Inspection contractors have to find out how much steel is left in ship hulls, jetty piles and dock gates. Divers are slow, and many basins are closed to them. The contractors need a small tethered inspection ROV that finds a spot, scrubs off the growth, reads the wall thickness there, and holds on to or recovers small objects. The pilot needs a forward view, and the client needs a record.

Two technicians launch it from a workboat with a small davit, and repair it at the quay with hand tools. Their surface unit, with its stop button, and their tether stay in use: 400 V DC, a data pair and an earth, on a six-pole plug. So does their transducer, with a 25.4 mm element at 2.25 MHz.

The maker is a small machine shop that builds to order. It has two fitters, and no budget for moulds or dies.

| Need | Target or limit |
|---|---|
| Volume | 10 a year |
| Depth, sea water | 200 m, IP68 |
| Power from the tether | 3 kW at most |
| Length × width × height, tools fitted | 1,250 × 950 × 700 mm at most |
| Mass in air | 60 kg at most |
| Current, head-on | holds station at 0.8 m/s |
| Steel wall read | up to 18 mm |
| Cleaning | bares a patch 75 mm wide, then measures it in the same dive |
| Gripper | opens 55 mm or more, holds 2 kg |
| Extra instrument | 15 kg in air, with its own float |
| Fuses and thruster electronics | reached with no hull taken out |
| Parts cost | €28,000 at most |

**Design reasoning**

## What the sea and the tools ask

- Current: I take the whole front, 0.82 × 0.60 m, at a drag coefficient of 1. Then ½ × 1025 × 0.49 × 0.8² = 161 N.
- Depth: 1025 × 9.81 × 200 = 2.0 MPa.
- Grip: 2 kg weighs 20 N.

## Two crossed hulls and eight propellers

| Choice | Taken | Alternative | Why it loses |
|---|---|---|---|
| Level thrust | two thrusters at 45° fore, two at 20° aft, two straight | the four angled ones alone | 2 × 35 × (0.71 + 0.94) = 116 N, against 161 N |
| Dry space | two hulls, one across and one lengthwise | one long hull | two 453 mm trays end to end, plus 383 mm of probe, exceed 1,250 mm |
| Jaws | parallel linkage | jaws on one pivot each | at 55 mm they form a wedge, about 10° a side, that pushes wet work out |
| Ducts | printed | moulded | a mould would be spread over 80 ducts a year |

I estimate 35 N a thruster. All six level ones blow astern, the fore pair at 45° to the vehicle's length and the aft pair at 20°, which gives 2 × 35 × (1 + 0.71 + 0.94) = 185 N forward. With the aft pair at 45° too it would be 169 N, and 2 m of tether would take the 8 N in hand. The 20° costs only sideways thrust: 2 × 35 × (0.71 + 0.34) = 73 N, in place of 99 N. A fore pair that blew ahead would have to run in reverse, and might give less than 35 N each. As the brush's frame lies under the port one's mouth, where its lead comes out, the leads of that pair run back over the deck to holes behind them. Two upright thrusters give heave and pitch.

Two 10 mm HDPE side plates stand 544 mm apart, with a 10 mm aluminium deck between them. HDPE floats, which aluminium sides would not. The lower hull carries the power converters; the upper hull and 18 litres of foam sit high. That should put the lift some 75 mm above the weight. Twenty-one steel plates trim it.

## Keeping 2 MPa out

Both hulls are 152.4 × 4 mm tube with welded flanges. Hoop stress is 2.0 × 152.4 / (2 × 4) = 38 MPa. Beside its welds the tube yields first, at about 6 MPa; it buckles at an estimated 7 MPa. Each cap has two O-rings.

The pilot's window is the most stressed pane: 15 mm of acrylic over an 84 mm bore, 1.25 × 2.0 × (42/15)² = 20 MPa. The thruster motors run flooded, which saves eight shaft seals.

## Torque and force, axis by axis

| Axis | Needs | Has |
|---|---|---|
| Thruster | about 0.5 N m for 35 N | 0.5 N m rated, 0.7 peak |
| Gripper screw, M6 × 1 | 0.45 N m for 540 N, at 19 % efficiency | 0.48 N m rated; bearings good for 3 kN |
| Brush | 20 N × 0.5 × 28 mm = 0.28 N m, plus the seals' friction | 0.48 N m rated |
| Camera tilt | 22 g at 10 mm = 0.002 N m, plus its lead | 0.05 N m rated |

Eight thrusters at 13 A and 24 V take 2,496 W. Through converters of 97 % that is 2,573 W; the 12 V side adds about 165 W. Each of the two 24 V converters feeds four thrusters, 52 A of its 62 A.

## Three tools at the nose

**Gripper.** A screw moves a push rod by 13.5 mm, and bell cranks swing through 50° to part the fingers, which stay parallel. With 52 mm links the jaws open 2 × 52 × (sin 70° − sin 20°) = 62 mm. Shut, each finger presses with 540 × 17.7 / (2 × 48.9) = 98 N. The screw holds with the power off. At 200 m the sea pushes the 10 mm rod in with another 157 N, which helps closing and resists opening.

**Brush.** It uses the same pod body, motor and bearings as the gripper, which the cost limit settles. Its bristles sweep about 86 mm; the probe's feet fit in a 71 mm circle.

**Probe.** The head swings ±15° to settle on the wall, and four pins hold it off by 5 mm of water. That water's repeat echo comes after 2 × 5 / 1.5 = 6.7 µs, and the back of 18 mm of steel after 2 × 18 / 5.9 = 6.1 µs. An 8 mm rod carries the head well ahead of the frame, in the pilot's view.

## Made ten at a time

| Pieces | Material | Process, and what it asks |
|---|---|---|
| Side plates | HDPE | routed; inner corners rounded for the cutter |
| Deck, pedestals, links, straps | 6061-T6 | laser-cut flat profiles, then drilled |
| Hull flanges, caps, pods, lamps | 6061-T6 | turned; ports and ribs milled |
| Fingers, palm | 6061-T6 | milled from flat bar |
| Shafts, lead screw | stainless 316 | turned; running tracks ground |
| Push rod | phosphor bronze | turned; runs on the steel screw |
| Guards | stainless 316 | laser-cut ring, bent hoops, welded |
| Ducts, propellers, foot shoes | PA12 | powder-printed; no draft, hollows left open |
| Cradles, combs, probe housing | acetal | routed or turned |
| Windows | acrylic | turned or milled, polished |
| Floats | rigid foam | routed in 16 and 18 mm slabs, bonded, painted |

Motors, bearings, seals, connectors, cameras, converters and speed controllers are bought.

## Twelve leads and one way out

Twelve leads enter the stern cap on a 108 mm circle, 28 mm apart, round the tether's socket. Two combs under the deck clamp them, so that a pull stops short of the plugs. Every port in the hulls is M12 × 1.5, so blanks and penetrators interchange.

The deck is open at the stern. A bridge with a 99 mm arch radius closes it over the cap, whose radius is 95 mm. With the stern plugs and six bolts out, three jacking screws free the cap, and it draws astern with its tray.

Order of assembly:

1. Weld and paint the hulls; load and close them.
2. Build thrusters, cameras, lamps and tools on the bench.
3. Strap the lower hull under the deck; add tools, cameras and corner thrusters.
4. Fit the side plates, the remaining thrusters and the tie rods.
5. Lower the upper hull in; plug in and clamp the leads.
6. Add lamps and floats, then trim in water.

## Check against the brief

| Target | Verdict |
|---|---|
| 10 a year | met: no piece needs a mould or die |
| 200 m, IP68 | to be tested; the pilot's window is the piece to watch, and gets thicker if it crazes under held pressure |
| 3 kW | to be tested: 2.74 kW at rated load. At their own current limits the two 24 V converters could raise that to about 3.2 kW, so the drive board's program caps each thruster's pulse at the width that draws 13 A with the vehicle held still. That draw is still to be measured, and so is a fouled propeller's, which can pass the cap |
| Size | met: about 1,105 × 820 × 600 mm, against 1,250 × 950 × 700 mm |
| 60 kg | met: 53 kg |
| 0.8 m/s | to be tested: 185 N against 161 N leaves 24 N. Outside the side plates each fore jet strikes a 6 mm guard hoop, and the starboard one the upper hull's two 10 mm leads as well. These put some 2,100 mm² in the way of jets of 4,780 mm², which costs 0.6 × 2100 / 4780 × 35 × 0.71 = 7 N and leaves 17 N for the tether. 2 m of 10 mm tether across the current drags by ½ × 1025 × 1.2 × 0.02 × 0.8² = 8 N, so 17 N carries 4 m. More than that needs a clump weight on the tether, or stronger thrusters; neither is drawn yet. The tether's real drag is still to be measured, and so is the pull of all six together, as the fore jets pass close to the straight thrusters' mouths |
| 18 mm wall | to be tested: the two echoes come 0.6 µs apart, little over one cycle. If they merge, the pins must be longer |
| Clean, then measure | patch met, 86 mm against 75; the same dive is missed on flat plate |
| Gripper | opening met, 62 mm against 55; 2 kg to be tested, and carrying it level is missed |
| 15 kg instrument | strength met: if the narrowest 48 mm strip of deck carried 150 N alone, 150 × 544 / 4 / 800 = 26 MPa, against a yield of about 240 MPa. Its clamps are still to be designed |
| Fuses and thruster electronics | met: the thrusters' electronics and all fuses draw out astern with the lower hull's tray, while that hull stays strapped in. Beside what they feed, the fuses of the two lamps, computer, sensors and tilt servo would need the upper hull lifted out. So they sit in the lower hull's block of seven, with a core each in the power cable: these five, their return and the tether's data pair fill its eight poles |
| €28,000 | not costed; shared pods, printed ducts and flat laser-cut parts serve it. Quotes must be summed before release |
| Their tether and transducer | six poles as asked; the plug's make, the modem's protocol and the transducer's case, drawn 29 × 16 mm, are still to be asked of the buyer |
| View and record | view met: the pilot's camera looks ahead and tilts ±35°. An HD one above it films; where the record is kept is still to be settled |
| Launch, quay repair | four ovals take hands or bridle; their strength in a snatch lift is still to be worked out. Screws, plugs and ties need only hand tools |

Trade-offs, of which I accept the last two; the others stay open:

- The probe's pins stand 222 mm ahead of the bristles. The brush reaches piles up to about 400 mm across with the probe passing beside them. The brush pod sits far forward in its frames, which puts the bristles 12 mm past the open jaws; 50 mm further back, the jaws would stand 38 mm ahead, and the vehicle would have to come in at a slant to scrub. But on flat plate the rod must first be slid back in its post, on deck. That can't stay: the rod must slide back against a spring by 222 mm and a little more, until the bristles press. For that it needs a guide some 100 mm long, as the post's 20 mm would jam it, and a lead whose slack can't reach the fore starboard propeller.
- Full sideways thrust, 73 N, against a caught probe bends its rod to 73 × 404 / 50.3 = 586 MPa. Only high-strength bar stands that, so the 301 spring stainless drawn must be ordered in such a temper.
- The fore upright thruster blows on to the pilot camera's housing, and loses part of its jet in a climb. A 2 kg steel load in the jaws asks about 31 N of it, in that same direction, to stay level. The housing covers four fifths of that jet, which leaves about 35 × (1 − 0.6 × 0.8) = 18 N. Thruster or camera must move before release.
- To reach the upper tray, the floats are untied and that hull is lifted out. The lower hull's nose cap comes off only with the hull unstrapped.
- Seven trim plates come off for fresh water.

## The probe still keeps the brush off flat plate

The model that follows doesn't have the sprung rod yet, nor its guide and lead. They hold up its release, because the brief wants a patch cleaned and measured in the same dive. So does the fore upright thruster's place above the pilot camera, which is still as it was.

design.py (build123d, millimetres) builds the pieces and their assembly, and ends with product, the parts list, where each made piece names the folder of its shop programs. Its other words: bodies: what moves as one, the first standing still; joins: how the copies of a body hold; joints: a tree, each at 0 in the pose drawn; stops: copies that meet at the end of a range; loops: pins that close a linkage; couples: gears, screws, belts and cables; cables: drawn only; order: each copy with the way it comes from, and how far; show: about six seconds of the product at work; carries: the load of its use; yearly: how many are made in a year; spec: the ratings, loads, sizes and flows of such a product; drives: what moves each axis; tools: tool points with their payload; balances: it walks, flies, swims or balances. Part 1 of 5:

FILE: design.py
"""Twin-hull inspection ROV: eight thrusters, two cameras, two lamps, gripper, cleaning brush and ultrasonic thickness probe.
x runs across, the nose points to -y, z is up. Turned pieces are listed as half sections: (radius, z) or (radius, z, chamfer).
Flat outlines are listed as corners: (x, y) or (x, y, radius)."""

import math

from build123d import *


# ---------------------------------------------------------------- Threads and seals

PITCH = {2: 0.4, 3: 0.5, 4: 0.7, 5: 0.8, 6: 1.0, 8: 1.25, 12: 1.5}
CLEAR = {3: 3.4, 4: 4.5, 5: 5.5, 6: 6.6, 8: 9.0}
WASHER_T, SMALL_WASHER_T = 1.6, 0.5  # M6 and M3
PORT, STEM_L = 12, 12  # every cable port is M12 x 1.5
CORD, HULL_CORD = 2.5, 3.5  # O-ring sections
SQUEEZE = 0.2


def cos(degrees):
    return math.cos(math.radians(degrees))


def sin(degrees):
    return math.sin(math.radians(degrees))


def ring(radius, angles, z=0):
    return [(radius * cos(a), radius * sin(a), z) for a in angles]


def grid(x, y, z=0):
    return [(i * x, j * y, z) for i in (-1, 1) for j in (-1, 1)]


def seal_groove(bore, z, cord=CORD):
    """Corners of the groove for a piston O-ring in a plug that has 0.1 of play in its bore."""
    land, root, half = bore / 2 - 0.05, bore / 2 - cord * (1 - SQUEEZE), round(0.68 * cord, 1)
    return [(land, z - half), (root, z - half), (root, z + half), (land, z + half)]


def cap_profile(d, bore):
    """A housing's end cap: spigot below z = 0, flange above, the cable port through the middle."""
    return [(PORT / 2, -CAP_SPIGOT), (bore / 2 - 0.05, -CAP_SPIGOT, 0.6), *seal_groove(bore, -CAP_SPIGOT / 2), (bore / 2 - 0.05, 0),
            (d / 2, 0), (d / 2, CAP_FLANGE, 1), (PORT / 2, CAP_FLANGE)]


def window_profile(d, thick):
    return [(0, -thick), (d / 2 - 0.05, -thick, 0.5), *seal_groove(d, -thick / 2), (d / 2 - 0.05, 0, 0.3), (0, 0)]


CAP_SPIGOT, CAP_FLANGE = 10, 6
DIAGONALS = (45, 135, 225, 315)
SIXTHS = range(0, 360, 60)

# ---------------------------------------------------------------- Frame

PLATE, SPAN, PLATE_TOP = 10, 544, 540
SIDE_X = SPAN / 2
BASE_Y, FOOT_Y, FOOT_R, FOOT_RAKE, ARCH_Z, HEEL_Z = 8, 238, 45, 24, 38, 115
SHOE_SOLE, SHOE_W, SHOE_SLOT, SHOE_LIP, SHOE_LEGS, SHOE_SCREW = 5, 22, 10.6, 12, (106, 132), 11
APEX_Y = FOOT_Y + FOOT_R * (cos(FOOT_RAKE) - sin(FOOT_RAKE))
APEX_Z = SHOE_SOLE + FOOT_R * (1 - cos(FOOT_RAKE) - sin(FOOT_RAKE))
ARCH_Y = APEX_Y - (ARCH_Z - APEX_Z) * cos(FOOT_RAKE) / sin(FOOT_RAKE)
STERN_Y = BASE_Y + APEX_Y + (HEEL_Z - APEX_Z) * sin(FOOT_RAKE) / cos(FOOT_RAKE)
KNEE_Z = 180
KNEE_Y = BASE_Y - APEX_Y - (KNEE_Z - APEX_Z) * sin(FOOT_RAKE) / cos(FOOT_RAKE)
SIDE_OUTLINE = [(STERN_Y - 4, PLATE_TOP, 72), (-322, PLATE_TOP, 62), (-361, 400, 480), (KNEE_Y - 4, KNEE_Z + 9, 260), (BASE_Y - APEX_Y, APEX_Z, FOOT_R),
                (BASE_Y - ARCH_Y, ARCH_Z, 15), (BASE_Y + ARCH_Y, ARCH_Z, 15), (BASE_Y + APEX_Y, APEX_Z, FOOT_R), (STERN_Y, HEEL_Z, 10),
                (STERN_Y, 196, 20), (366, 236, 45), (366, 305, 60), (STERN_Y - 4, 368, 40)]
BIG_WINDOW = [(143, 430, 10), (292, 430, 72), (280, 260, 400), (256, 132, 30), (186, 144, 90), (103, 212, 45), (118, 300, 60), (143, 352, 60)]
SMALL_WINDOW = [(101, 186, 9), (86, 90, 10), (138, 90, 60), (186, 78, 12), (174, 134, 70)]
WINDOW_Y = 4  # the lower windows are mirrored about this line
WING_WINDOW = [(-68, 236, 8), (-68, 89, 45), (82, 89, 45), (82, 236, 8)]
HANDLE_SLOT = ((334, 270), 76, 22)
OVAL_Y, OVAL_Z, OVAL = 190, 492, (66, 24)  # the four ovals take the hands, or the legs of the lifting bridle, round and above the centre of mass
LASHING_HOLES, LASHING_D = [(-218, 529), (-104, 529), (104, 529), (218, 529), (-334, 466), (-316, 150)], 5
AFT_LAMP_BOLTS = [(308, 453), (308, 464)]  # a spare station for a lamp, with its bolts left in
SKID_L, SKID_H, BUMPER_L, BUMPER_Z = 300, 26, 54, 147

DECK_TOP, DECK_T, DECK_FRONT, DECK_REAR = 233, 10, -337, 332
DECK_UNDER = DECK_TOP - DECK_T
WING_X, WING_Y, WING_W = 367, 14, 112
DECK_WINDOWS = [(286, -280, -140), (200, -92, 68), (286, 118, 258)]  # width, from y, to y
CAP_BAY = (130, 240, DECK_REAR + 20)  # open to the stern, so that the stern cap draws right out with its tray
CABLE_HOLE = 22  # passes a thruster's penetrator
BRACKET, BRACKET_T, BRACKET_W, BRACKET_HOLE, BRACKET_Y = 35, 5, 25, 23, 306
ROD_D, ROD_TAP = 10, 15
ROD_Z, OUTER_ROD_Y, INNER_ROD_Y, LOW_ROD = 494, 278, 103, (174, 60)
BAR_Y, BAR_Z, BAR_W, BAR_T, BAR_LASHINGS = 124, 438, 20, 10, (58, 95, 132)
DOWEL_D, DOWEL_L, DOWEL_IN, DOWEL_OFF = 3, 20, 11, 7  # two in each end of a thruster bar take the lift thruster's torque
BRACE_T, BRACE_W, BRACE_R, BRACE_Y, BRACE_FOOT, BRACE_KNEE, BRACE_TAB = 3, 20, 4, 4, 61, 90, 34
BRACE_SIDE_Z, BRACE_DECK_X = (68, 79), (113, 126)
BRIDGE_Y, BRIDGE, BRIDGE_T, BRIDGE_FOOT, BRIDGE_ARCH_R, BRIDGE_BOLTS = 314, (204, 24), 20, 14, 99, (76, 93)
ANODE_AT, ANODE_WEB = (215, 160), 6
TRIM, TRIM_T, TRIM_X, TRIM_BOLTS = (170, 40), 4, 185, (-30, 30)  # a plate weighs 0.19 kg in water
TRIM_PLATES = {-28: (3, 4), 312: (7, 7)}  # to starboard and to port, at two stations: under the centre of buoyancy, and at the stern
COMB_X, COMB_Y, COMB_T, COMB_H, COMB_SCREWS, COMB_BAR_T = (139, 252), 280, 20, 48, (146, 185, 245), 8
THICK_LANES, THIN_LANES = (158, 173), (195, 205, 215, 225, 235)  # for 10 and 6 mm cables
LANE_SQUEEZE, RUN_Z = 0.1, 196

GUARD_T, GUARD_R, GUARD_HOLE_R, GUARD_TAIL, GUARD_TAIL_Z, GUARD_REACH = 3, 138, 113, 140, 238, 128
TALL_HOOP_D, TALL_HOOP_Y, TALL_HOOP_Z, TALL_HOOP_R = 6, 55, (248, 526), 55
FLAT_HOOP_D, FLAT_HOOP_Y, FLAT_HOOP_Z, FLAT_HOOP_R = 5, 117, (364, 464), 60
TALL_HOOP_OUT = GUARD_REACH - TALL_HOOP_D / 2 - 1
FLAT_HOOP_OUT = TALL_HOOP_OUT - (TALL_HOOP_D + FLAT_HOOP_D) / 2
GUARD_BOLTS, CROWN_BOLT = [(-100, 330), (100, 330)], (0, 540)
CROWN_INSERT, CROWN_INSERT_HEAD = (8, 9), (11, 0.8)  # in place of a nut, which would stand in the upper hull's way

SLAB, SLAB_T, SLAB_R, SLABS, SLAB_Y = (464, 220), 18, 40, 4, 173
FLOAT_CAP, FLOAT_CAP_R, FLOAT_CHAMFER = (440, 150), 35, 1.2
CLAMP_H, CLAMP_T, CLAMP_TAIL, CLAMP_SCREW, CLAMP_SLIT = 16, 10, 20, 13, 1.5
FLOAT_Z = ROD_Z + CLAMP_H / 2
WELL, WELL_Y = (350, 126), -25  # the lift thruster blows through it
TONGUE = (360, 62)  # fills the gap between the two floats
FILLER, FILLER_T, FILLER_NOTCH = (440, 163), CLAMP_H, 16  # more foam over the tools, between the fore float's two rods
TONGUE_FILLER, TONGUE_FILLER_Y = (340, 58), 109  # and under each tongue, between the inner rod and the hull
TIE_X, TIE_Y, TIE_GRIP, TIE_W, TIE_T, TIE_HOLE = (-185, 135), (SLAB[1] / 2 - FLOAT_CAP[1], 14), 17, 4.4, 1.2, 7
TIE_TAIL = 8
TIE_SHIFT = 2.6
STRAP, STRAP_T = (20, OUTER_ROD_Y - INNER_ROD_Y), 4
STRAP_Y = SLAB_Y - (OUTER_ROD_Y + INNER_ROD_Y) / 2

# ---------------------------------------------------------------- Pressure hulls

UPPER_Z, LOWER_Y = 414, -23
TUBE_D, TUBE_WALL, HULL_L = 152.4, 4, 480  # between the flange faces; the wall collapses at 7 MPa, against 2 MPa at 200 m
LOWER_Z = DECK_UNDER - 3 - TUBE_D / 2
FLANGE_D, FLANGE_T, NECK_D, NECK_L, SOCKET_L = 190, 12, 158, 32, 6
TUBE_L = HULL_L - 2 * (NECK_L - SOCKET_L)
HULL_BORE, HULL_SPIGOT, HULL_RECESS, HULL_SEALS = 140, 18, 124, (-12.6, -5.4)
HULL_CAP_T, RIB_H, RIB_W, RIB_HUB, BOSS_H, BOSS_D, BOSS_R = 14, 10, 14, 44, 2, 24, 71
HULL_BOLT_R, PORT_R = 86, 52
HULL_BOLTS = [45 + a for a in SIXTHS]
JACKS, RIB_JACK_R = [a + 30 for a in HULL_BOLTS[::2]], 79  # three M5 screws, run into these threads, push a cap off its flange
STERN_PORT_R, STERN_PORTS = 54, range(15, 360, 30)  # 28 apart, which takes a socket spanner
TETHER_BOSS, TETHER_WAY, VENT_PORT = (32, 30), 14, (0, -31)  # the boss stands the tether's socket out beyond the ring of plugs
FLANGE_RAMP = 2.6  # leads the tray's disc up from the tube into the flange's bore
HULL_FLANGE = [(TUBE_D / 2 + 0.25, -NECK_L, 0.3), (NECK_D / 2, -NECK_L), (NECK_D / 2, -FLANGE_T), (FLANGE_D / 2, -FLANGE_T, 0.5), (FLANGE_D / 2, 0, 0.5),
               (HULL_BORE / 2, 0, 1), (HULL_BORE / 2, SOCKET_L - NECK_L, FLANGE_RAMP), (TUBE_D / 2 + 0.25, SOCKET_L - NECK_L)]
HULL_CAP = [(0, 0), (HULL_RECESS / 2, 0), (HULL_RECESS / 2, -HULL_SPIGOT, 0.5), (HULL_BORE / 2 - 0.05, -HULL_SPIGOT, 1),
            *[corner for z in HULL_SEALS for corner in seal_groove(HULL_BORE, z, HULL_CORD)],
            (HULL_BORE / 2 - 0.05, 0), (FLANGE_D / 2, 0), (FLANGE_D / 2, HULL_CAP_T, 1), (0, HULL_CAP_T)]
PEDESTAL_X, PEDESTAL_T, PEDESTAL_FOOT, PEDESTAL_TOP, PEDESTAL_WAIST, PEDESTAL_R, PEDESTAL_BOLTS = 122, 20, (180, 15), 90, 34, 45, (68, 82)
PAD, PAD_T, PAD_X, PAD_HOLES, PAD_ANGLES = 30, 10, 186, 8, (55, 125, 215, 325)
CRADLE_Y, CRADLE_T, CRADLE_D, CRADLE_EAR, CRADLE_EAR_Z, STUD_X, STUD_L, STUD_TOP = (-116, 93), 20, 176, 107, (-20, -4), 96, 150, 262
HULL_PAD, HULL_PAD_T = (60, 36), 3
ANODE_PAD_T, UPPER_ANODE, LOWER_ANODE = 12, 220, 180  # each hull has its own anode, at this angle

# Trays: x runs from the service cap into the hull
TRAY_L, TRAY_W, TRAY_T, LOWER_TRAY_Z = 453, 116, 5, -10
TRAY_ANGLE, TRAY_ANGLE_T, TRAY_ANGLE_L, TRAY_SCREW, ANGLE_SCREW = 20, 3, 56, (12, 8), (20, 12)
TRAY_WINDOW, UPPER_NOTCHES, LOWER_NOTCHES, NOTCH_Y = (48, 36, 96), (205, 420), (280, 400), 53  # ways for the cables
DISC_D, DISC_T, DISC_CHAMFER = HULL_BORE - 0.8, 8, 1.5
COLD_BLOCK, COLD_BOLT_Y, COLD_SCREW_X, COLD_SCREW_Y, CONVERTER_X = (58, 88, 20), 22, (8, 53), 36, 32
COLD_WAY = 10.5  # for the tether socket's tails
FAN, FAN_T, FAN_HOLE, FAN_Z = 60, 25, 25, 23
BOARD, BOARD_T, BOARD_HOLE, BOARD_LIFT = (100, 80), 1.6, (45, 35), 7
CONTROL_X, DRIVE_X = 130, 335
MODULE_EAR = 5
CONTROL_PLUGS = {"power": (-40, 20), "near lamp": (-40, 0), "link": (-40, -19), "computer": (40, 19), "depth": (40, 0), "far lamp": (40, -20),
                 "navigation": (20, 33), "leak": (14, -33), "servo": (-18, -33)}
DRIVE_PLUGS = {"power": (-40, 0), "gripper": (-40, 20), "brush": (-40, -20), "link": (41, 0), "leak": (41, -20), "left pulses": (10, 33), "right pulses": (10, -33)}
MODULES = {"Computer": (92, 62, 26), "Tether modem": (70, 50, 20), "Navigation unit": (36, 36, 14), "Pulser": (140, 80, 24), "Leak sensor": (16, 14, 6),
           "Converter": (66, 32, 12), "Auxiliary converter": (60, 36, 13), "Fuse holder": (30, 50, 16), "Fuse block": (40, 56, 16),
           "Thruster fuses": (80, 32, 20), "Speed controller": (32, 12, 20)}
BANK_X, ESC_X, ESC_Y = {1: 210, -1: 202}, (-30, 30), 38  # a bank of four fused speed controllers on each face of the lower tray
INLET, OUTLET, OUTLET_H = (10, 12), (6, 10), 3  # terminals of a bank's fuses: across and up; beside each controller's middle, and across
UPPER_MODULES = [("Computer", 255, 0, 1), ("Tether modem", 372, 0, 1), ("Pulser", 195, 0, -1), ("Navigation unit", 316, 0, -1)]
LOWER_MODULES = [("Fuse holder", 90, 0, 1), ("Auxiliary converter", 315, 0, 1), ("Fuse block", 392, 0, 1),
                 *[("Thruster fuses", x, 0, face) for face, x in BANK_X.items()],
                 *[("Speed controller", x + u, side * ESC_Y, face) for face, x in BANK_X.items() for u in ESC_X for side in (-1, 1)]]  # name, x, y, top or underside
UPPER_LEAKS, LOWER_LEAKS, BILGE_Z = (88, 390), (90, 412), -62.5  # a leak sensor hangs 4 above the bottom at each end of each hull
SPACERS, SPACER_STUD = {"Long spacer": -TRAY_T / 2 - BILGE_Z, "Short spacer": LOWER_TRAY_Z - TRAY_T / 2 - BILGE_Z}, 4
EARTH_AT, GROMMET_AT, GROMMET_HOLE = (128, 24), (98, -40), 6
STERN_SOCKET, STERN_PLUG_L = (16, 18), 58  # the sleeve's thread, and the socket's height

# ---------------------------------------------------------------- Thrusters: z along the jet from the duct's mouth, the pad toward +x

DUCT_D, DUCT_BORE, DUCT_L, DUCT_TAIL_D = 97, 78, 45, 87
HUB_D, HUB_FRONT, HUB_REAR, NOSE_L, CONE_Z, CONE_L = 40, -2, 9, 40, 36, 32
PAD_R, PAD_Z, PAD_SCREWS = 51, 26, 9.5
ARM_TIP, ARM_BLOCK, ARM_SCREW_Z, NOSE_SCREW_R = 44, (8, 12), 6, 13
STATOR_D, STATOR_BORE, STATOR_Z, STATOR_L, LEAD_R, LEAD_Z = 28, 12, 11, 15, 11.5, -7
TUBE_END, SHAFT_D, SLEEVE_D, SLEEVE_L, THRUST_WASHER = 25, 5, 7, 5, (10, 1)
ROTOR_D, ROTOR_Z, ROTOR_END, ROTOR_SCREW_R = 35, 10, (27.2, 31.2), 10
PROP_D, PROP_BACK, BLADE_Z = 76, 34.2, 23
BLADE = [(15, 22, 3.4, 46), (24, 29, 2.8, 34), (32, 34, 2.2, 26), (39, 30, 1.8, 21)]  # radius, chord, thickness, pitch angle
SHAFT_HEAD_D, SHAFT_END = 7, ROTOR_END[1] + 1
THRUSTER_SHAFT = [(0, -10), (SHAFT_D / 2 - 0.02, -10, 0.4), (SHAFT_D / 2 - 0.02, ROTOR_END[0]), (SHAFT_D / 2 + 0.01, ROTOR_END[0]),
                  (SHAFT_D / 2 + 0.01, ROTOR_END[1]), (SHAFT_HEAD_D / 2, ROTOR_END[1]), (SHAFT_HEAD_D / 2, SHAFT_END), (0, SHAFT_END)]
FOOT, FOOT_T = 32, 10
MOUNT, MOUNT_T, MOUNT_SCREW = (58, 32), 5, 23
THRUSTER_Z = DECK_TOP + FOOT_T + PAD_R
CORNER_THRUSTER, SIDE_THRUSTER_X = (212, 250), 338
CORNER_JETS = {-1: 45, 1: -20}  # fore and aft pair: how far each jet turns outboard from straight astern
FORE_HOLE_Z = 2 * PAD_Z - LEAD_Z  # the fore pair's leads pass the deck behind the thruster
FORE_LEAD = (50, 39, 40)  # and run there so far below its axis, at the mouth and at the hole, and so far beside it
LIFT_THRUSTER_Y = BAR_Y + BAR_T / 2 + MOUNT_T + FOOT_T + PAD_R

# ---------------------------------------------------------------- Lamps and cameras: z forward from the body's front face

LAMP_X, LAMP_Y, LAMP_Z, LAMP_D, LAMP_L, LAMP_FLAT = 224, -325, 420, 68, 79, 33
LAMP_WINDOW_D, LAMP_WINDOW_T, LAMP_CUP, LAMP_WALL, LAMP_SCREW_R = 52, 10, 44, (-42, -34), 30
LAMP_FINS, FIN_GROOVE, LAMP_MOUNT_Z, LAMP_MOUNT_PITCH = range(-46, -20, 5), (2.5, 2), -63, 10
SMALL_BORE, BEZEL_T = 42, 6
BEZEL_HOLE = (2.5, 3)  # for a pin spanner, between the screws
REFLECTOR_SEAT = (20.8, -28)  # holds the reflector 4 clear of the LED's board and its solder pads
LAMP_BODY = [(SMALL_BORE / 2, -LAMP_L, 0.8), (LAMP_D / 2, -LAMP_L, 0.5),
             *[(LAMP_D / 2 - deep * FIN_GROOVE[1], z + side * FIN_GROOVE[0] / 2) for z in LAMP_FINS for deep, side in ((0, -1), (1, -1), (1, 1), (0, 1))],
             (LAMP_D / 2, 0, 0.3), (LAMP_WINDOW_D / 2, 0, 0.8), (LAMP_WINDOW_D / 2, -LAMP_WINDOW_T), (LAMP_CUP / 2, -LAMP_WINDOW_T),
             (LAMP_CUP / 2, REFLECTOR_SEAT[1]), REFLECTOR_SEAT, (REFLECTOR_SEAT[0], LAMP_WALL[1]), (0, LAMP_WALL[1]), (0, LAMP_WALL[0]), (SMALL_BORE / 2, LAMP_WALL[0])]
LAMP_BEZEL = [(23, 0), (LAMP_D / 2, 0, 0.3), (LAMP_D / 2, BEZEL_T, 1), (23, BEZEL_T, 2)]
LAMP_WINDOW = window_profile(LAMP_WINDOW_D, LAMP_WINDOW_T)
LAMP_CAP = cap_profile(LAMP_D, SMALL_BORE)
LED_T, LED_D, LED_PAD_R, LED_WIRE, LED_WIRE_R, DRIVER_D = 2, 30, 12, 1.2, 18.8, 30  # the wires pass beside board and driver
REFLECTOR_TOP = -LAMP_WINDOW_T - 0.2
REFLECTOR = [(8.5, REFLECTOR_SEAT[1]), (LAMP_CUP / 2 - 0.1, REFLECTOR_SEAT[1], 0.4), (LAMP_CUP / 2 - 0.1, REFLECTOR_TOP), (LAMP_CUP / 2 - 1.3, REFLECTOR_TOP)]
LAMP_ARM, LAMP_LEG, LAMP_BRACKET_T, LAMP_BRACKET_W, LAMP_BOLT_Z = 60, 30, 4, 22, (435, 446)
LAMP_SEAT = (LAMP_MOUNT_Z - LAMP_BRACKET_W / 2 - 1, LAMP_MOUNT_Z + LAMP_BRACKET_W / 2 + 1)
LAMP_BRACKET_Y = LAMP_Y - LAMP_MOUNT_Z

PILOT_Y, PILOT_Z, PILOT_D, PILOT_BORE, PILOT_L = -333, 293, 100, 84, 151
PILOT_HEAD_D, PILOT_HEAD_L, PILOT_FLAT, PILOT_MOUNTS = 111, 50, 54, (-32, -44)
PILOT_WINDOW_D, PILOT_WINDOW_T, PILOT_SCREW_R, PILOT_CAP_R, PILOT_WAIST = 94, 15, 51.5, 46, (-23, -20)
PILOT_BODY = [(PILOT_BORE / 2, -PILOT_L, 0.8), (PILOT_D / 2, -PILOT_L, 0.5), (PILOT_D / 2, -PILOT_HEAD_L), (PILOT_HEAD_D / 2, -PILOT_HEAD_L, 2),
              (PILOT_HEAD_D / 2, PILOT_WAIST[0]), *((PILOT_FLAT, z) for z in PILOT_WAIST), (PILOT_HEAD_D / 2, PILOT_WAIST[1]), (PILOT_HEAD_D / 2, 0, 0.3),
              (PILOT_WINDOW_D / 2, 0, 0.8), (PILOT_WINDOW_D / 2, -PILOT_WINDOW_T), (PILOT_BORE / 2, -PILOT_WINDOW_T)]
PILOT_BEZEL = [(43, 0), (PILOT_HEAD_D / 2, 0, 0.3), (PILOT_HEAD_D / 2, BEZEL_T, 0.5), (43, BEZEL_T, 1)]
PILOT_WINDOW = window_profile(PILOT_WINDOW_D, PILOT_WINDOW_T)
PILOT_CAP = cap_profile(PILOT_D, PILOT_BORE)
PILOT_SPACER, PILOT_SPACER_T = (26, 28), PILOT_Z - PILOT_FLAT - DECK_TOP
CHASSIS_Z, CHASSIS_SCREW, TILT_Z, TILT = CAP_SPIGOT - PILOT_L, 24, -42, 35
TILT_CRADLE_W, SERVO_EAR_X, SERVO_SCREWS, LENS_BOARD_SCREW = 30, -24.5, (7.5, -17.5), 12.5
HORN, HORN_T, TRUNNION = (7, 4.6, 9), 1.5, (5, 4)  # the horn's hub, width and arm

SURVEY_Y, SURVEY_Z, SURVEY, SURVEY_ROUND, SURVEY_L, SURVEY_WINDOW_T = -304, 415, (148, 94), 151, 41, 20  # the pane bears 7 MPa at 200 m
SURVEY_ROOM, SURVEY_ROOM_R, SURVEY_ROOM_L, SURVEY_LAND = (108, 56), 22, 29, 3
SURVEY_SCREWS = [(0, -40.5, 0), (0, 40.5, 0), *grid(58, 28)]
SURVEY_CHAMFER, PANE_SHOULDER, PANE_WASHER = 2, (4, 22), (8, 2.5)  # the screws bottom on the housing, and squeeze seal and washers by a fifth, so the pane is faced to its thickness
SURVEY_PIVOT_Z, SURVEY_PIVOT_PITCH, SURVEY_PORT, WEBCAM_SCREW = -9, 14, (40, -15), 38
YOKE_T, YOKE_R, YOKE_W, YOKE_TOP = 4, 5, 28, 28

# ---------------------------------------------------------------- Motor pods of gripper and brush: z forward from the body's front face

POD_D, POD_L, POD_SCREW_R, POD_WALL = 56, 171, 24.5, (-57, -52)
MOTOR_D, MOTOR_L, MOTOR_PILOT, MOTOR_SCREW_R, MOTOR_SHAFT, MOTOR_SHAFT_L = 36, 84, 22, 14, 6, 17
POD_NOSE_T, POD_SEAL_Z, ROD_SEAL_Z, BEARING_Z, BEARING = 10, -6, -2, -37, (10, 22, 6)  # a pair of 7900, for 3 kN of thrust each way
PUSH_D, BUSH_D, BUSH_L, ROD_BORE = 10, 12, 8, 10.3
KEY, KEY_Z, KEY_PLAY, HUB_BORE = (2, 10), 10, 0.1, 6.2
BEARING_SEAT, BUSH_PRESS = BEARING[1] + 0.01, 0.06  # H7; polymer bushes come oversize
BEARING_FACE, HUB_R, MOTOR_BOSS = BEARING_Z + 2 * BEARING[2], 7.5, 2
CLIP_GROOVE = (4.8, BEARING_FACE + 1.1)  # radius and far flank, for a DIN 471 ring 10 x 1
NOSE_BACK, RETAINER_D, RETAINER_T, RETAINER_GAP, RETAINER_SCREW_R = BEARING_Z - 2, 38, 4, 0.5, 15
RETAINER_BACK = NOSE_BACK - RETAINER_GAP - RETAINER_T
BEARING_RETAINER = [(9.7, RETAINER_BACK, 0.5), (RETAINER_D / 2, RETAINER_BACK, 0.5), (RETAINER_D / 2, NOSE_BACK - RETAINER_GAP), (10.9, NOSE_BACK - RETAINER_GAP),
                    (10.9, BEARING_Z, 0.2), (9.7, BEARING_Z)]
ROD_SEAL = [(r, ROD_SEAL_Z + z) for r, z in ((ROD_BORE / 2, 1.2), (6.42, 1.2), (6.42, -1.2), (ROD_BORE / 2, -1.2))]  # for a 10 x 1.8 O-ring
POD_BODY = [(SMALL_BORE / 2, -POD_L, 0.8), (POD_D / 2, -POD_L, 0.5), (POD_D / 2, 0, 0.5), (SMALL_BORE / 2, 0, 0.8), (SMALL_BORE / 2, POD_WALL[1]),
            (MOTOR_PILOT / 2 + 0.05, POD_WALL[1]), (MOTOR_PILOT / 2 + 0.05, POD_WALL[0]), (SMALL_BORE / 2, POD_WALL[0])]
SHAFT_SEAL, V_RING_L = (18, 5), 4  # two rotary seals in tandem, behind a V-ring that keeps the grit off them
SEAL_SEAT = POD_NOSE_T - 2 * SHAFT_SEAL[1]
NOSE_OUTSIDE = [(ROD_BORE / 2, BEARING_FACE + 3), (9.7, BEARING_FACE + 3), (9.7, BEARING_FACE), (BEARING_SEAT / 2, BEARING_FACE), (BEARING_SEAT / 2, NOSE_BACK, 0.6),
                (RETAINER_D / 2, NOSE_BACK, 0.5), (RETAINER_D / 2, -12), (SMALL_BORE / 2 - 0.05, -12, 0.6), *seal_groove(SMALL_BORE, POD_SEAL_Z),
                (SMALL_BORE / 2 - 0.05, 0), (POD_D / 2, 0), (POD_D / 2, POD_NOSE_T, 0.5)]
POD_NOSE = [*NOSE_OUTSIDE, (BUSH_D / 2, POD_NOSE_T, 0.3), (BUSH_D / 2, POD_NOSE_T - BUSH_L), (ROD_BORE / 2, POD_NOSE_T - BUSH_L), *ROD_SEAL]
BRUSH_NOSE = [*NOSE_OUTSIDE, (SHAFT_SEAL[0] / 2, POD_NOSE_T, 0.5), (SHAFT_SEAL[0] / 2, SEAL_SEAT), (BUSH_D / 2, SEAL_SEAT, 0.3),
              (BUSH_D / 2, SEAL_SEAT - BUSH_L), (ROD_BORE / 2, SEAL_SEAT - BUSH_L)]
POD_CAP = cap_profile(POD_D, SMALL_BORE)
DRIVE_HUB = [(0, -38), (HUB_BORE / 2, -38), (HUB_BORE / 2, -53, 0.5), (HUB_R, -53, 0.5), (HUB_R, BEARING_Z, 1), (BEARING[0] / 2 + 0.005, BEARING_Z),
             (BEARING[0] / 2 + 0.005, BEARING_FACE), (CLIP_GROOVE[0], BEARING_FACE), CLIP_GROOVE, (PUSH_D / 2 - 0.02, CLIP_GROOVE[1])]

GRIP_X, GRIP_Y, GRIP_Z, HANGER_T, HANGER_W, HANGER_ARM, HANGER_ARM_T = -125, -355, 171, 10, 58, 38, 6
HANGER_SCREWS, HANGER_SCREW_Y, PALM_SCREW = (-18, 0), -328, 22
# The hand, seen from above: y forward from the hanger's face
PALM_T, PALM_W, PALM_L, OUTER_PIVOT, INNER_PIVOT = 10, 62, 48, (24, 20), (10, 41)
LINK_L, LINK_T, LINK_W, LINK_SHUT, LINK_SWING, LINK_PLAY = 52, 3, 11, 20, 50, 0.2
PIN_X, PIN_D, CROSSHEAD, PIVOT_D, PIVOT_BUSH_D = 9.5, 4, (28, 12), 6, 8
STROKE = 2 * (OUTER_PIVOT[0] - PIN_X) * sin(LINK_SWING / 2) / cos(LINK_SWING / 2)
CROSSHEAD_Y = OUTER_PIVOT[1] - STROKE / 2
OVERRUN = 1.5  # the crosshead's room past each end of its stroke: it takes up the play, and squeezes jaw pads or buffer
BUFFER, BUFFER_T, BUFFER_Y = (10, 6), 8, CROSSHEAD_Y + STROKE + CROSSHEAD[1] / 2
OUTER_JOINT, INNER_JOINT = ((x + LINK_L * sin(LINK_SHUT), y + LINK_L * cos(LINK_SHUT)) for x, y in (OUTER_PIVOT, INNER_PIVOT))
FINGER_TIP, JAW_PAD_T, JAW_PAD_Y = 180, 2, (129, 178)
FINGER = [(JAW_PAD_T, FINGER_TIP, 2), (JAW_PAD_T, 124, 4), (19, 108, 14), (19, 83, 7), (42, 54, 7), (52, 72, 10), (34, 124, 80), (10, FINGER_TIP, 5)]
FINGER_WINDOWS = [[(8, 131, 2.6), (27, 111, 2.6), (22, 137, 2.6)], [(7, 140, 2.6), (19, 146, 2.6), (7, 168, 2.6)]]
LEAD_D, LEAD_RELIEF, LEAD_END, LEAD_COLLAR, PUSH_BACK = 6, 4.6, 6, CLIP_GROOVE[1] + 1.5, -20
PUSH_SHOULDER = POD_NOSE_T + HANGER_T + CROSSHEAD_Y - CROSSHEAD[1] / 2
LEAD_SCREW = [*DRIVE_HUB, (PUSH_D / 2 - 0.02, LEAD_COLLAR, 0.3), (LEAD_RELIEF / 2, LEAD_COLLAR), (LEAD_RELIEF / 2, PUSH_BACK),
              (LEAD_D / 2, PUSH_BACK), (LEAD_D / 2, LEAD_END, 0.7), (0, LEAD_END)]
PUSH_ROD = [(0, LEAD_END + 5), (2.5, LEAD_END + 5), (2.5, LEAD_END + 2), (LEAD_D / 2, LEAD_END + 2), (LEAD_D / 2, PUSH_BACK), (PUSH_D / 2 - 0.02, PUSH_BACK, 0.5),
            (PUSH_D / 2 - 0.02, PUSH_SHOULDER, 0.6), (2.98, PUSH_SHOULDER), (2.98, PUSH_SHOULDER + CROSSHEAD[1] - 0.5, 0.4), (0, PUSH_SHOULDER + CROSSHEAD[1] - 0.5)]
SLEEVE_H = PALM_T + 2 * LINK_PLAY
PIVOT_SLEEVE = [(2.1, 0), (PIVOT_D / 2 - 0.03, 0, 0.2), (PIVOT_D / 2 - 0.03, SLEEVE_H, 0.2), (2.1, SLEEVE_H)]

BRUSH_X, BRUSH_Y, BRUSH_Z, BRUSH_D, BRUSH_HUB_Z, BRUSH_DISC, BRISTLE_L = 171, -425, 168, 98, 17, (30, 46), 46
BRUSH_BORE, BRUSH_SET_Z, BRUSH_FLAT = 8, 24, 3.2
BRUSH_SHAFT = [*DRIVE_HUB, (PUSH_D / 2 - 0.02, POD_NOSE_T + V_RING_L), (BRUSH_BORE / 2 - 0.02, BRUSH_HUB_Z),
               (BRUSH_BORE / 2 - 0.02, BRUSH_DISC[1] - 4, 0.3), (0, BRUSH_DISC[1] - 4)]
BRUSH_FLAT_Z = (BRUSH_SET_Z - 4, BRUSH_SET_Z + 4)
BRUSH_FRAME, BRUSH_FRAME_T, BRUSH_FRAME_BAR, BRUSH_FRAME_Y, BRUSH_FRAME_SCREW, BRUSH_RING_D = (160, 96), 10, 14, (-332, -287), 73, 72
CHEEK_T, CHEEK_SCREW_Z = 3, (-30, 14)

# ---------------------------------------------------------------- Thickness probe: measured from the bolt through its post

PROBE_X, PROBE_Y, PROBE_Z, PROBE_DROOP = -79, -324, 248, 2.5
POST, POST_Z, POST_HOLES, PROBE_ROD_Z = 20, (DECK_TOP - PROBE_Z, 85), (15, 30, 45, 60, 75), 45
POST_ANGLE, POST_ANGLE_T, POST_ANGLE_W, POST_ANGLE_SCREW = 26, 3, 26, 17
PROBE_ROD_D, PROBE_ROD = 8, (-14, 347)
# The head: z forward from the gimbal's axis, y up
GIMBAL_AT, GIMBAL_SWING, FORK_W, FORK_H, FORK_IN, FORK_WALL, FORK_BOSS, FORK_SCREWS = 377, 15, 63.6, 24, 51.2, (-38, -26), -54, (-46, -35)
HEAD_D, HEAD_FLAT, HEAD_Z, HEAD_BORE, HEAD_FLOOR, HEAD_BOLT_R, HEAD_PORT_Z = 52, 24, (-15, 15), 29.2, -10, 22.3, -7
STOP_W, SHOULDER, ELBOW_STEM = 14, (5, 8), (5, 10)
FORK_BORE, FORK_BOLT_HOLE = PROBE_ROD_D + 0.1, 3.1  # two M3 bolts cross fork and rod
HEAD_SEAL, TRANSDUCER_L, SPRING_D, SPRING_SEAT, COUPLANT_T = (15.9, 18, 1.2), 16, 20, -12, 0.2
MATCH_R, MATCH_T, MATCH_L, MATCH_Z, BEZEL_LIP = 18.4, 8, 20, 12, 2
TRANSDUCER_Z = MATCH_Z - COUPLANT_T
PROBE_HOUSING = [(0, HEAD_Z[0]), (HEAD_D / 2, HEAD_Z[0], 1), (HEAD_D / 2, HEAD_Z[1], 0.3), (MATCH_R + 0.15, HEAD_Z[1], 0.3), (MATCH_R + 0.15, MATCH_Z),
                 (HEAD_BORE / 2, MATCH_Z, 0.3), (HEAD_BORE / 2, HEAD_FLOOR), (SPRING_D / 2 + 0.1, HEAD_FLOOR), (SPRING_D / 2 + 0.1, SPRING_SEAT), (0, SPRING_SEAT)]
MATCHING_PLATE = [(0, 0), (MATCH_R, 0, 0.2), (MATCH_R, MATCH_T), (9.5, MATCH_T, 1.5), (9.5, MATCH_L, 0.5), (0, MATCH_L)]
PROBE_BEZEL = [(9.6, 0, 1.7), (MATCH_R, 0), (MATCH_R, BEZEL_LIP), (15, BEZEL_LIP), (15, MATCH_L - MATCH_T, 1.5), (9.6, MATCH_L - MATCH_T, 0.3)]
FACE_RECESS = MATCH_Z + MATCH_T + BEZEL_LIP - HEAD_Z[1]
FACE_T, FACE_PINS, FACE_LOBE, FACE_ROLL = 10, (27.5, 15.5), 9, 12
STANDOFF_PIN = [(0, -9.6), (2, -9.6, 0.5), (2, -1.6), (1.5, -1.6), (1.5, 0), (4, 0), (4, 9), (3.4, 10.8), (2, 12), (0, 12)]


# ================================================================ Features that many pieces share

ON_FLOOR, HANGING = (Align.CENTER, Align.CENTER, Align.MIN), (Align.CENTER, Align.CENTER, Align.MAX)
LEFT, RIGHT, FRONT, REAR, UP, DOWN = (-1, 0, 0), (1, 0, 0), (0, -1, 0), (0, 1, 0), (0, 0, 1), (0, 0, -1)


def at(origin=(0, 0, 0), z=UP, x=None):
    return Location(Plane(origin, x_dir=x, z_dir=z))


def facing(way, points):
    return [at(point, way) for point in points]


def chamfered(profile):
    """The points of a half section, with its chamfers cut."""
    points = []
    for before, corner, after in zip(profile[-1:] + profile[:-1], profile, profile[1:] + profile[:1]):
        if len(corner) == 2:
            points.append(corner)
            continue
        for other in (before, after):
            share = corner[2] / math.dist(corner[:2], other[:2])
            points.append(tuple(a + (b - a) * share for a, b in zip(corner[:2], other)))
    return points


def half_section(profile):
    with BuildSketch(Plane.XZ) as sketch:
        Polygon(*chamfered(profile))
    return sketch.sketch


def outline(corners, plane=Plane.XY):
    with BuildSketch(plane) as sketch:
        Polygon(*[corner[:2] for corner in corners])
        for x, y, radius in (corner for corner in corners if len(corner) == 3):
            fillet(sketch.vertices().sort_by_distance((x, y, 0))[0], radius)
    return sketch.sketch


def turned(profile):
    with BuildPart() as piece:
        revolve(half_section(profile), Axis.Z)
    return piece.part


def rod(d, z0, z1, mode=Mode.ADD):
    with Locations((0, 0, z0)):
        Cylinder(d / 2, z1 - z0, align=ON_FLOOR, mode=mode)


def block(xs, ys, zs, mode=Mode.ADD):
    with Locations((sum(xs) / 2, sum(ys) / 2, sum(zs) / 2)):
        Box(abs(xs[1] - xs[0]), abs(ys[1] - ys[0]), abs(zs[1] - zs[0]), mode=mode)


def holes(d, depth, places):
    """Each hole goes into the face at its place, against the place's z."""
    with Locations(*places):
        Cylinder(d / 2, depth, align=HANGING, mode=Mode.SUBTRACT)


def blind_threads(d, depth, places):
    holes(d, depth, places)
    holes(d - PITCH[d], depth + 2 * PITCH[d], places)


def blind_holes(d, depth, places):
    """They end in the drill's point."""
    holes(d, depth, places)
    with Locations(*places), Locations((0, 0, -depth)):
        Cone(0, d / 2, 0.3 * d, align=HANGING, mode=Mode.SUBTRACT)


def countersunk(d, depth, places):
    holes(CLEAR[d], depth, places)
    with Locations(*places):
        Cone(d / 2, 1.12 * d + 0.1, 0.62 * d + 0.1, align=HANGING, mode=Mode.SUBTRACT)


def lifted(points, z):
    return [(point[0], point[1], z) for point in points]


def angle_section(long, short, wall):
    """Angle stock with its corner at the origin."""
    return outline([(0, 0), (long, 0), (long, wall), (wall, wall), (wall, short), (0, short)])


# ================================================================ Frame


def shoe_place(end):
    """A foot's corner in the side plate's outline; x runs up toward the arch, y up the outer edge. end: -1 front, 1 rear."""
    return at((BASE_Y + end * APEX_Y, APEX_Z, PLATE / 2), (0, 0, -end), (-end * cos(FOOT_RAKE), sin(FOOT_RAKE), 0))


SHOE_HOLES = [(SHOE_LEGS[0] - 12, SHOE_SCREW), (SHOE_SCREW, SHOE_LEGS[1] - 14)]
SKID_HOLES, BUMPER_HOLES = (12 - SKID_L / 2, SKID_L / 2 - 12), (10 - BUMPER_L / 2, BUMPER_L / 2 - 10)
EDGE_SCREWS = ([tuple((shoe_place(end) * Pos(hole)).position)[:2] for end in (-1, 1) for hole in SHOE_HOLES]
               + [(BASE_Y + y, ARCH_Z + SHOE_SCREW) for y in SKID_HOLES] + [(STERN_Y - SHOE_SCREW, BUMPER_Z + z) for z in BUMPER_HOLES])
LOW_RODS, OUTER_RODS, GUARD_RODS, BARS = ([(-y, z), (y, z)] for y, z in (LOW_ROD, (OUTER_ROD_Y, ROD_Z), (INNER_ROD_Y, ROD_Z), (BAR_Y, BAR_Z)))
BRACKET_BOLTS = [(end * BRACKET_Y, DECK_TOP + BRACKET_HOLE) for end in (-1, 1)]


def make_side_plate():
    with BuildPart() as plate:
        with BuildSketch():
            add(outline(SIDE_OUTLINE))
            with Locations((0, UPPER_Z)):
                Circle(GUARD_R)
                Circle(GUARD_HOLE_R, mode=Mode.SUBTRACT)
            for end in (-1, 1):
                add(outline([(end * y, z, r) for y, z, r in BIG_WINDOW]), mode=Mode.SUBTRACT)
                add(outline([(WINDOW_Y + end * y, z, r) for y, z, r in SMALL_WINDOW]), mode=Mode.SUBTRACT)
                with Locations((end * OVAL_Y, OVAL_Z)):
                    Ellipse(*OVAL, mode=Mode.SUBTRACT)
            add(outline(WING_WINDOW), mode=Mode.SUBTRACT)
            with Locations(HANDLE_SLOT[0]):
                SlotOverall(*HANDLE_SLOT[1:], rotation=90, mode=Mode.SUBTRACT)
        extrude(amount=PLATE)
        crown = plate.edges().filter_by(Axis.Z).filter_by_position(Axis.Y, PLATE_TOP - 0.1, PLATE_TOP + 0.1).filter_by_position(Axis.X, -GUARD_R, GUARD_R)
        fillet(crown, 30)
        holes(CLEAR[6], PLATE, lifted(LOW_RODS + OUTER_RODS + GUARD_RODS + BARS + BRACKET_BOLTS + GUARD_BOLTS, PLATE))
        holes(CROWN_INSERT[0], PLATE, [(*CROWN_BOLT, PLATE)])
        holes(CLEAR[5], PLATE, [(BRACE_Y, z, PLATE) for z in BRACE_SIDE_Z])
        holes(CLEAR[4], PLATE, lifted(EDGE_SCREWS + AFT_LAMP_BOLTS + [(LAMP_BRACKET_Y, z) for z in LAMP_BOLT_Z], PLATE))
        holes(LASHING_D, PLATE, lifted(LASHING_HOLES, PLATE))
        holes(DOWEL_D + 0.1, PLATE, [(y, z + end * DOWEL_OFF, PLATE) for y, z in BARS for end in (-1, 1)])
    return plate.part


def thruster_place(pad, jet, toward):
    """The duct's mouth, from the point of the axis that is level with the pad's middle."""
    return at(pad, jet, toward) * Pos(0, 0, -PAD_Z)


CORNER_THRUSTERS = [thruster_place((i * CORNER_THRUSTER[0], j * CORNER_THRUSTER[1], THRUSTER_Z), (i * sin(jet), cos(jet), 0), DOWN)
                    for j, jet in CORNER_JETS.items() for i in (-1, 1)]
SIDE_THRUSTERS = [thruster_place((i * SIDE_THRUSTER_X, WING_Y, THRUSTER_Z), REAR, DOWN) for i in (-1, 1)]
LIFT_THRUSTERS = [thruster_place((0, j * LIFT_THRUSTER_Y, BAR_Z), UP, (0, -j, 0)) for j in (-1, 1)]
PAD_FACE = at((PAD_R, 0, PAD_Z), RIGHT, UP)
PAD_SQUARE = grid(PAD_SCREWS, PAD_SCREWS)
DECK_BRACKET_SCREWS = grid(SIDE_X - BRACKET_HOLE, BRACKET_Y)
PEDESTAL_SCREWS = [point for y in PEDESTAL_BOLTS for point in grid(PEDESTAL_X, y)]
STUDS = [(i * STUD_X, y) for y in CRADLE_Y for i in (-1, 1)]
BRACE_SCREWS = [(i * x, BRACE_Y) for i in (-1, 1) for x in BRACE_DECK_X]
PILOT_SCREWS = [(0, PILOT_Y - z) for z in PILOT_MOUNTS]
GRIPPER_SCREWS = [(GRIP_X + x, HANGER_SCREW_Y) for x in HANGER_SCREWS]
BRUSH_SCREWS = [(BRUSH_X + x, y) for y in BRUSH_FRAME_Y for x in (-BRUSH_FRAME_SCREW, BRUSH_FRAME_SCREW - 20)]
POST_SCREWS = [(PROBE_X + i * (POST / 2 + POST_ANGLE_SCREW), PROBE_Y + j * 6) for i in (-1, 1) for j in (-1, 1)]
ANODES = [(i * ANODE_AT[0], ANODE_AT[1]) for i in (-1, 1)]
BRIDGE_SCREWS = [(i * x, BRIDGE_Y) for i in (-1, 1) for x in BRIDGE_BOLTS]
SPLICE_AT = (-238, 80)
TRIM_SCREWS = [(i * (TRIM_X + x), y) for y in TRIM_PLATES for i in (-1, 1) for x in TRIM_BOLTS]
COMB_HOLES = [(i * x, COMB_Y) for i in (-1, 1) for x in COMB_SCREWS]
LEAD_HOLES = [tuple((place * Pos(0, 0, z)).position) for place, z in zip(CORNER_THRUSTERS, (FORE_HOLE_Z, FORE_HOLE_Z, LEAD_Z, LEAD_Z))]

def make_deck():
    with BuildPart() as deck:
        with BuildSketch() as plan:
            add(outline([(-SIDE_X, DECK_FRONT, 2), (SIDE_X, DECK_FRONT, 2), (SIDE_X, DECK_REAR, 2), (-SIDE_X, DECK_REAR, 2)]))
            with Locations((0, WING_Y)):
                RectangleRounded(2 * WING_X, WING_W, 6)
            for width, y0, y1 in [*DECK_WINDOWS, CAP_BAY]:
                with Locations((0, (y0 + y1) / 2)):
                    RectangleRounded(width, y1 - y0, 18, mode=Mode.SUBTRACT)
            fillet([corner for corner in plan.vertices() if abs(abs(corner.X) - CAP_BAY[0] / 2) < 0.01 and corner.Y > CAP_BAY[1]], 4)
        extrude(amount=DECK_T)
        pads = [tuple((place * PAD_FACE * Pos(point)).position) for place in CORNER_THRUSTERS + SIDE_THRUSTERS for point in PAD_SQUARE]
        holes(CLEAR[3], DECK_T, lifted(pads, DECK_T))
        holes(CABLE_HOLE, DECK_T, lifted(LEAD_HOLES, DECK_T))
        holes(CLEAR[5], DECK_T, lifted(PEDESTAL_SCREWS + PILOT_SCREWS + GRIPPER_SCREWS + BRUSH_SCREWS + [SPLICE_AT], DECK_T))
        holes(CLEAR[6], DECK_T, lifted(STUDS, DECK_T))
        for d, points in ((4, POST_SCREWS), (5, BRACE_SCREWS + ANODES + COMB_HOLES), (6, DECK_BRACKET_SCREWS + TRIM_SCREWS + BRIDGE_SCREWS)):
            holes(d, DECK_T, lifted(points, DECK_T))
    return deck.part


def make_tether_bridge():
    """Ties the deck across the cap's bay and carries the tether's eye; the stern cap passes under it. y is up from the deck"""
    half, high, knee = BRIDGE[0] / 2, BRIDGE[1], CAP_BAY[0] / 2
    with BuildPart() as bridge:
        with BuildSketch():
            add(outline([(-half, 0), (half, 0), (half, BRIDGE_FOOT, 2), (knee + 4, BRIDGE_FOOT, 4), (knee - 12, high, 10),
                         (12 - knee, high, 10), (-knee - 4, BRIDGE_FOOT, 4), (-half, BRIDGE_FOOT, 2)]))
            with Locations((0, LOWER_Z - DECK_TOP)):
                Circle(BRIDGE_ARCH_R, mode=Mode.SUBTRACT)
        extrude(amount=BRIDGE_T)
        holes(CLEAR[6], BRIDGE_FOOT, facing(REAR, [(x, BRIDGE_FOOT, BRIDGE_T / 2) for x, _ in BRIDGE_SCREWS]))
        holes(8, high, [at((0, high, BRIDGE_T / 2), REAR)])
    return bridge.part


def make_deck_bracket():
    with BuildPart() as bracket:
        extrude(angle_section(BRACKET, BRACKET, BRACKET_T), BRACKET_W / 2, both=True)
        holes(CLEAR[6], BRACKET_T, [at((BRACKET_HOLE, BRACKET_T, 0), REAR)])
        holes(CLEAR[6], BRACKET_T, [at((BRACKET_T, BRACKET_HOLE, 0), RIGHT)])
    return bracket.part


def make_trim_weight():
    with BuildPart() as weight:
        Box(*TRIM, TRIM_T, align=ON_FLOOR)
        holes(CLEAR[6], TRIM_T, [(x, 0, TRIM_T) for x in TRIM_BOLTS])
    return weight.part


def make_cable_comb():
    """Hangs from the deck; y is up from its teeth. The cables are laid in from below, and stand proud of their lanes until the bar is screwed down."""
    with BuildPart() as comb:
        with BuildSketch():
            add(outline([(COMB_X[0], COMB_H), (COMB_X[0], 0, 1), (COMB_X[1], 0, 1), (COMB_X[1], COMB_H)]))
            for d, lanes in ((10, THICK_LANES), (6, THIN_LANES)):
                with Locations(*[(x, 0) for x in lanes]):
                    SlotOverall(2 * d * (1 - LANE_SQUEEZE), d * (1 + LANE_SQUEEZE), rotation=90, mode=Mode.SUBTRACT)
        extrude(amount=COMB_T)
        holes(CLEAR[5], COMB_H, facing(REAR, [(x, COMB_H, COMB_T / 2) for x in COMB_SCREWS]))
    return comb.part


def make_comb_bar():
    """Lands on the comb's teeth, with each cable's sheath squeezed by a tenth"""
    with BuildPart() as bar:
        block(COMB_X, (-COMB_BAR_T, 0), (0, COMB_T))
        holes(CLEAR[5], COMB_BAR_T, facing(REAR, [(x, 0, COMB_T / 2) for x in COMB_SCREWS]))
    return bar.part


def make_tie_rod():
    with BuildPart() as tie:
        rod(ROD_D, -SIDE_X, SIDE_X)
        blind_threads(6, ROD_TAP, [at((0, 0, SIDE_X)), at((0, 0, -SIDE_X), DOWN)])
    return tie.part


def make_rod_clamp():
    """Slid over a tie rod. The screw that holds the rack strap under its tail also draws its slit shut; y is up"""
    with BuildPart() as clamp:
        with BuildSketch():
            Circle(CLAMP_H / 2)
            Rectangle(CLAMP_TAIL, CLAMP_H, align=(Align.MIN, Align.CENTER))
            Circle((ROD_D + 0.1) / 2, mode=Mode.SUBTRACT)
            Rectangle(CLAMP_TAIL, CLAMP_SLIT, align=(Align.MIN, Align.CENTER), mode=Mode.SUBTRACT)
        extrude(amount=CLAMP_T)
        below = [at((CLAMP_SCREW, -CLAMP_H / 2, CLAMP_T / 2), FRONT)]
        holes(4, CLAMP_H, below)
        holes(CLEAR[4], CLAMP_H / 2, below)
    return clamp.part


BAR_DOWELS = [at((side * DOWEL_OFF, 0, end * SIDE_X), (0, 0, end)) for end in (-1, 1) for side in (-1, 1)]


def make_thruster_bar():
    with BuildPart() as bar:
        Box(BAR_W, BAR_T, SPAN)
        blind_threads(6, ROD_TAP, [at((0, 0, SIDE_X)), at((0, 0, -SIDE_X), DOWN)])
        blind_holes(DOWEL_D, DOWEL_IN, BAR_DOWELS)
        holes(CLEAR[4], BAR_T, facing(REAR, [(0, BAR_T / 2, end * z) for z in (MOUNT_SCREW, *BAR_LASHINGS) for end in (-1, 1)]))
    return bar.part


def make_brace():
    """The origin is where the side plate meets the deck's underside; x points inboard, y up."""
    rise, slant = DECK_UNDER - BRACE_KNEE, BRACE_T * math.tan(math.radians(22.5))
    out, foot = BRACE_R + BRACE_T, BRACE_FOOT - DECK_UNDER
    side = outline([(0, foot), (BRACE_T, foot), (BRACE_T, -rise - slant, BRACE_R), (rise + slant, -BRACE_T, BRACE_R), (rise + BRACE_TAB, -BRACE_T),
                    (rise + BRACE_TAB, 0), (rise, 0, out), (0, -rise, out)])
    with BuildPart() as brace:
        extrude(side, BRACE_W / 2, both=True)
        holes(CLEAR[5], BRACE_T, facing(REAR, [(SIDE_X - x, 0, 0) for x in BRACE_DECK_X]))
        holes(CLEAR[5], BRACE_T, facing(LEFT, [(0, z - DECK_UNDER, 0) for z in BRACE_SIDE_Z]))
    return brace.part


def make_foot_shoe():
    a, b = SHOE_LEGS
    wide = SHOE_SCREW + 8
    side = outline([(-SHOE_SOLE, -SHOE_SOLE, FOOT_R + SHOE_SOLE), (a, -SHOE_SOLE, 2), (a, wide, 2), (a - 28, wide, 8), (a - 48, SHOE_LIP, 20),
                    (SHOE_LIP, SHOE_LIP, FOOT_R - SHOE_LIP), (SHOE_LIP, b - 70, 20), (wide, b - 34, 8), (wide, b, 2), (-SHOE_SOLE, b, 2)])
    with BuildPart() as shoe:
        extrude(side, SHOE_W / 2, both=True)
        extrude(outline([(0, 0, FOOT_R), (2 * a, 0), (2 * a, 2 * b), (0, 2 * b)]), SHOE_SLOT / 2, both=True, mode=Mode.SUBTRACT)
        holes(CLEAR[4], SHOE_W, lifted(SHOE_HOLES, SHOE_W / 2))
    return shoe.part


def edge_channel(length, screws):
    """A channel over the side plate's edge, which lies at z = 0."""
    with BuildPart() as channel:
        block((-length / 2, length / 2), (-SHOE_W / 2, SHOE_W / 2), (-SHOE_SOLE, SKID_H - SHOE_SOLE))
        block((-length, length), (-SHOE_SLOT / 2, SHOE_SLOT / 2), (0, SKID_H), Mode.SUBTRACT)
        holes(CLEAR[4], SHOE_W, facing(REAR, [(x, SHOE_W / 2, SHOE_SCREW) for x in screws]))
    return channel.part


def make_skid():
    return edge_channel(SKID_L, SKID_HOLES)


def make_bumper():
    return edge_channel(BUMPER_L, BUMPER_HOLES)


def make_guard_ring():
    with BuildPart() as plate:
        with BuildSketch():
            with Locations((0, UPPER_Z)):
                Circle(GUARD_R)
            add(outline([(-GUARD_TAIL / 2, GUARD_TAIL_Z, 8), (GUARD_TAIL / 2, GUARD_TAIL_Z, 8), (GUARD_TAIL / 2 + 32, 324), (-GUARD_TAIL / 2 - 32, 324)]))
            with Locations((0, UPPER_Z)):
                Circle(GUARD_HOLE_R, mode=Mode.SUBTRACT)
        extrude(amount=GUARD_T)
        holes(CLEAR[6], GUARD_T, lifted([CROWN_BOLT, *GUARD_BOLTS, *GUARD_RODS, *BARS], GUARD_T))
        holes(TALL_HOOP_D + 0.3, GUARD_T, [(end * TALL_HOOP_Y, z, GUARD_T) for end in (-1, 1) for z in TALL_HOOP_Z])
        holes(FLAT_HOOP_D + 0.3, GUARD_T, [(end * FLAT_HOOP_Y, z, GUARD_T) for end in (-1, 1) for z in FLAT_HOOP_Z])
    return plate.part


def hoop(d, span, out, radius):
    with BuildPart() as wire:
        with BuildLine(Plane.XZ):
            FilletPolyline((-span / 2, 0), (-span / 2, out), (span / 2, out), (span / 2, 0), radius=radius)
        with BuildSketch(Plane((-span / 2, 0, 0))):
            Circle(d / 2)
        sweep()
    return wire.part


def make_tall_hoop():
    return hoop(TALL_HOOP_D, TALL_HOOP_Z[1] - TALL_HOOP_Z[0], TALL_HOOP_OUT, TALL_HOOP_R)


def make_flat_hoop():
    return hoop(FLAT_HOOP_D, 2 * FLAT_HOOP_Y, FLAT_HOOP_OUT, FLAT_HOOP_R)


OUTER_TIE_HOLES = [(x, y - TIE_SHIFT) for x, y in zip(TIE_X, TIE_Y)]
INNER_TIE_HOLES = [(x, y + TIE_GRIP + TIE_SHIFT) for x, y in zip(TIE_X, TIE_Y)]


def slab_blank(well_l, tie_holes):
    """y points toward the vehicle's middle."""
    with BuildPart() as slab:
        with BuildSketch() as plan:
            RectangleRounded(*SLAB, SLAB_R)
            with Locations((0, SLAB[1] / 2)):
                RectangleRounded(TONGUE[0], 2 * TONGUE[1], 20)
            fillet([corner for corner in plan.vertices() if abs(corner.Y - SLAB[1] / 2) + abs(abs(corner.X) - TONGUE[0] / 2) < 0.01], 12)
        extrude(amount=SLAB_T)
        chamfer(slab.edges().group_by(Axis.Z)[-1], FLOAT_CHAMFER)
        with BuildSketch():
            with Locations((0, WELL_Y)):
                if well_l > WELL[1]:
                    Ellipse(well_l / 2, WELL[1] / 2)
                else:
                    Circle(WELL[1] / 2)
        extrude(amount=SLAB_T, mode=Mode.SUBTRACT)
        holes(TIE_HOLE, SLAB_T, lifted(tie_holes, SLAB_T))
    return slab.part


def make_float_slab():
    return slab_blank(WELL[0], OUTER_TIE_HOLES[:1] + INNER_TIE_HOLES)


def make_lower_slab():
    """The lower slabs of a float keep all but a round well"""
    return slab_blank(WELL[1], OUTER_TIE_HOLES + INNER_TIE_HOLES)
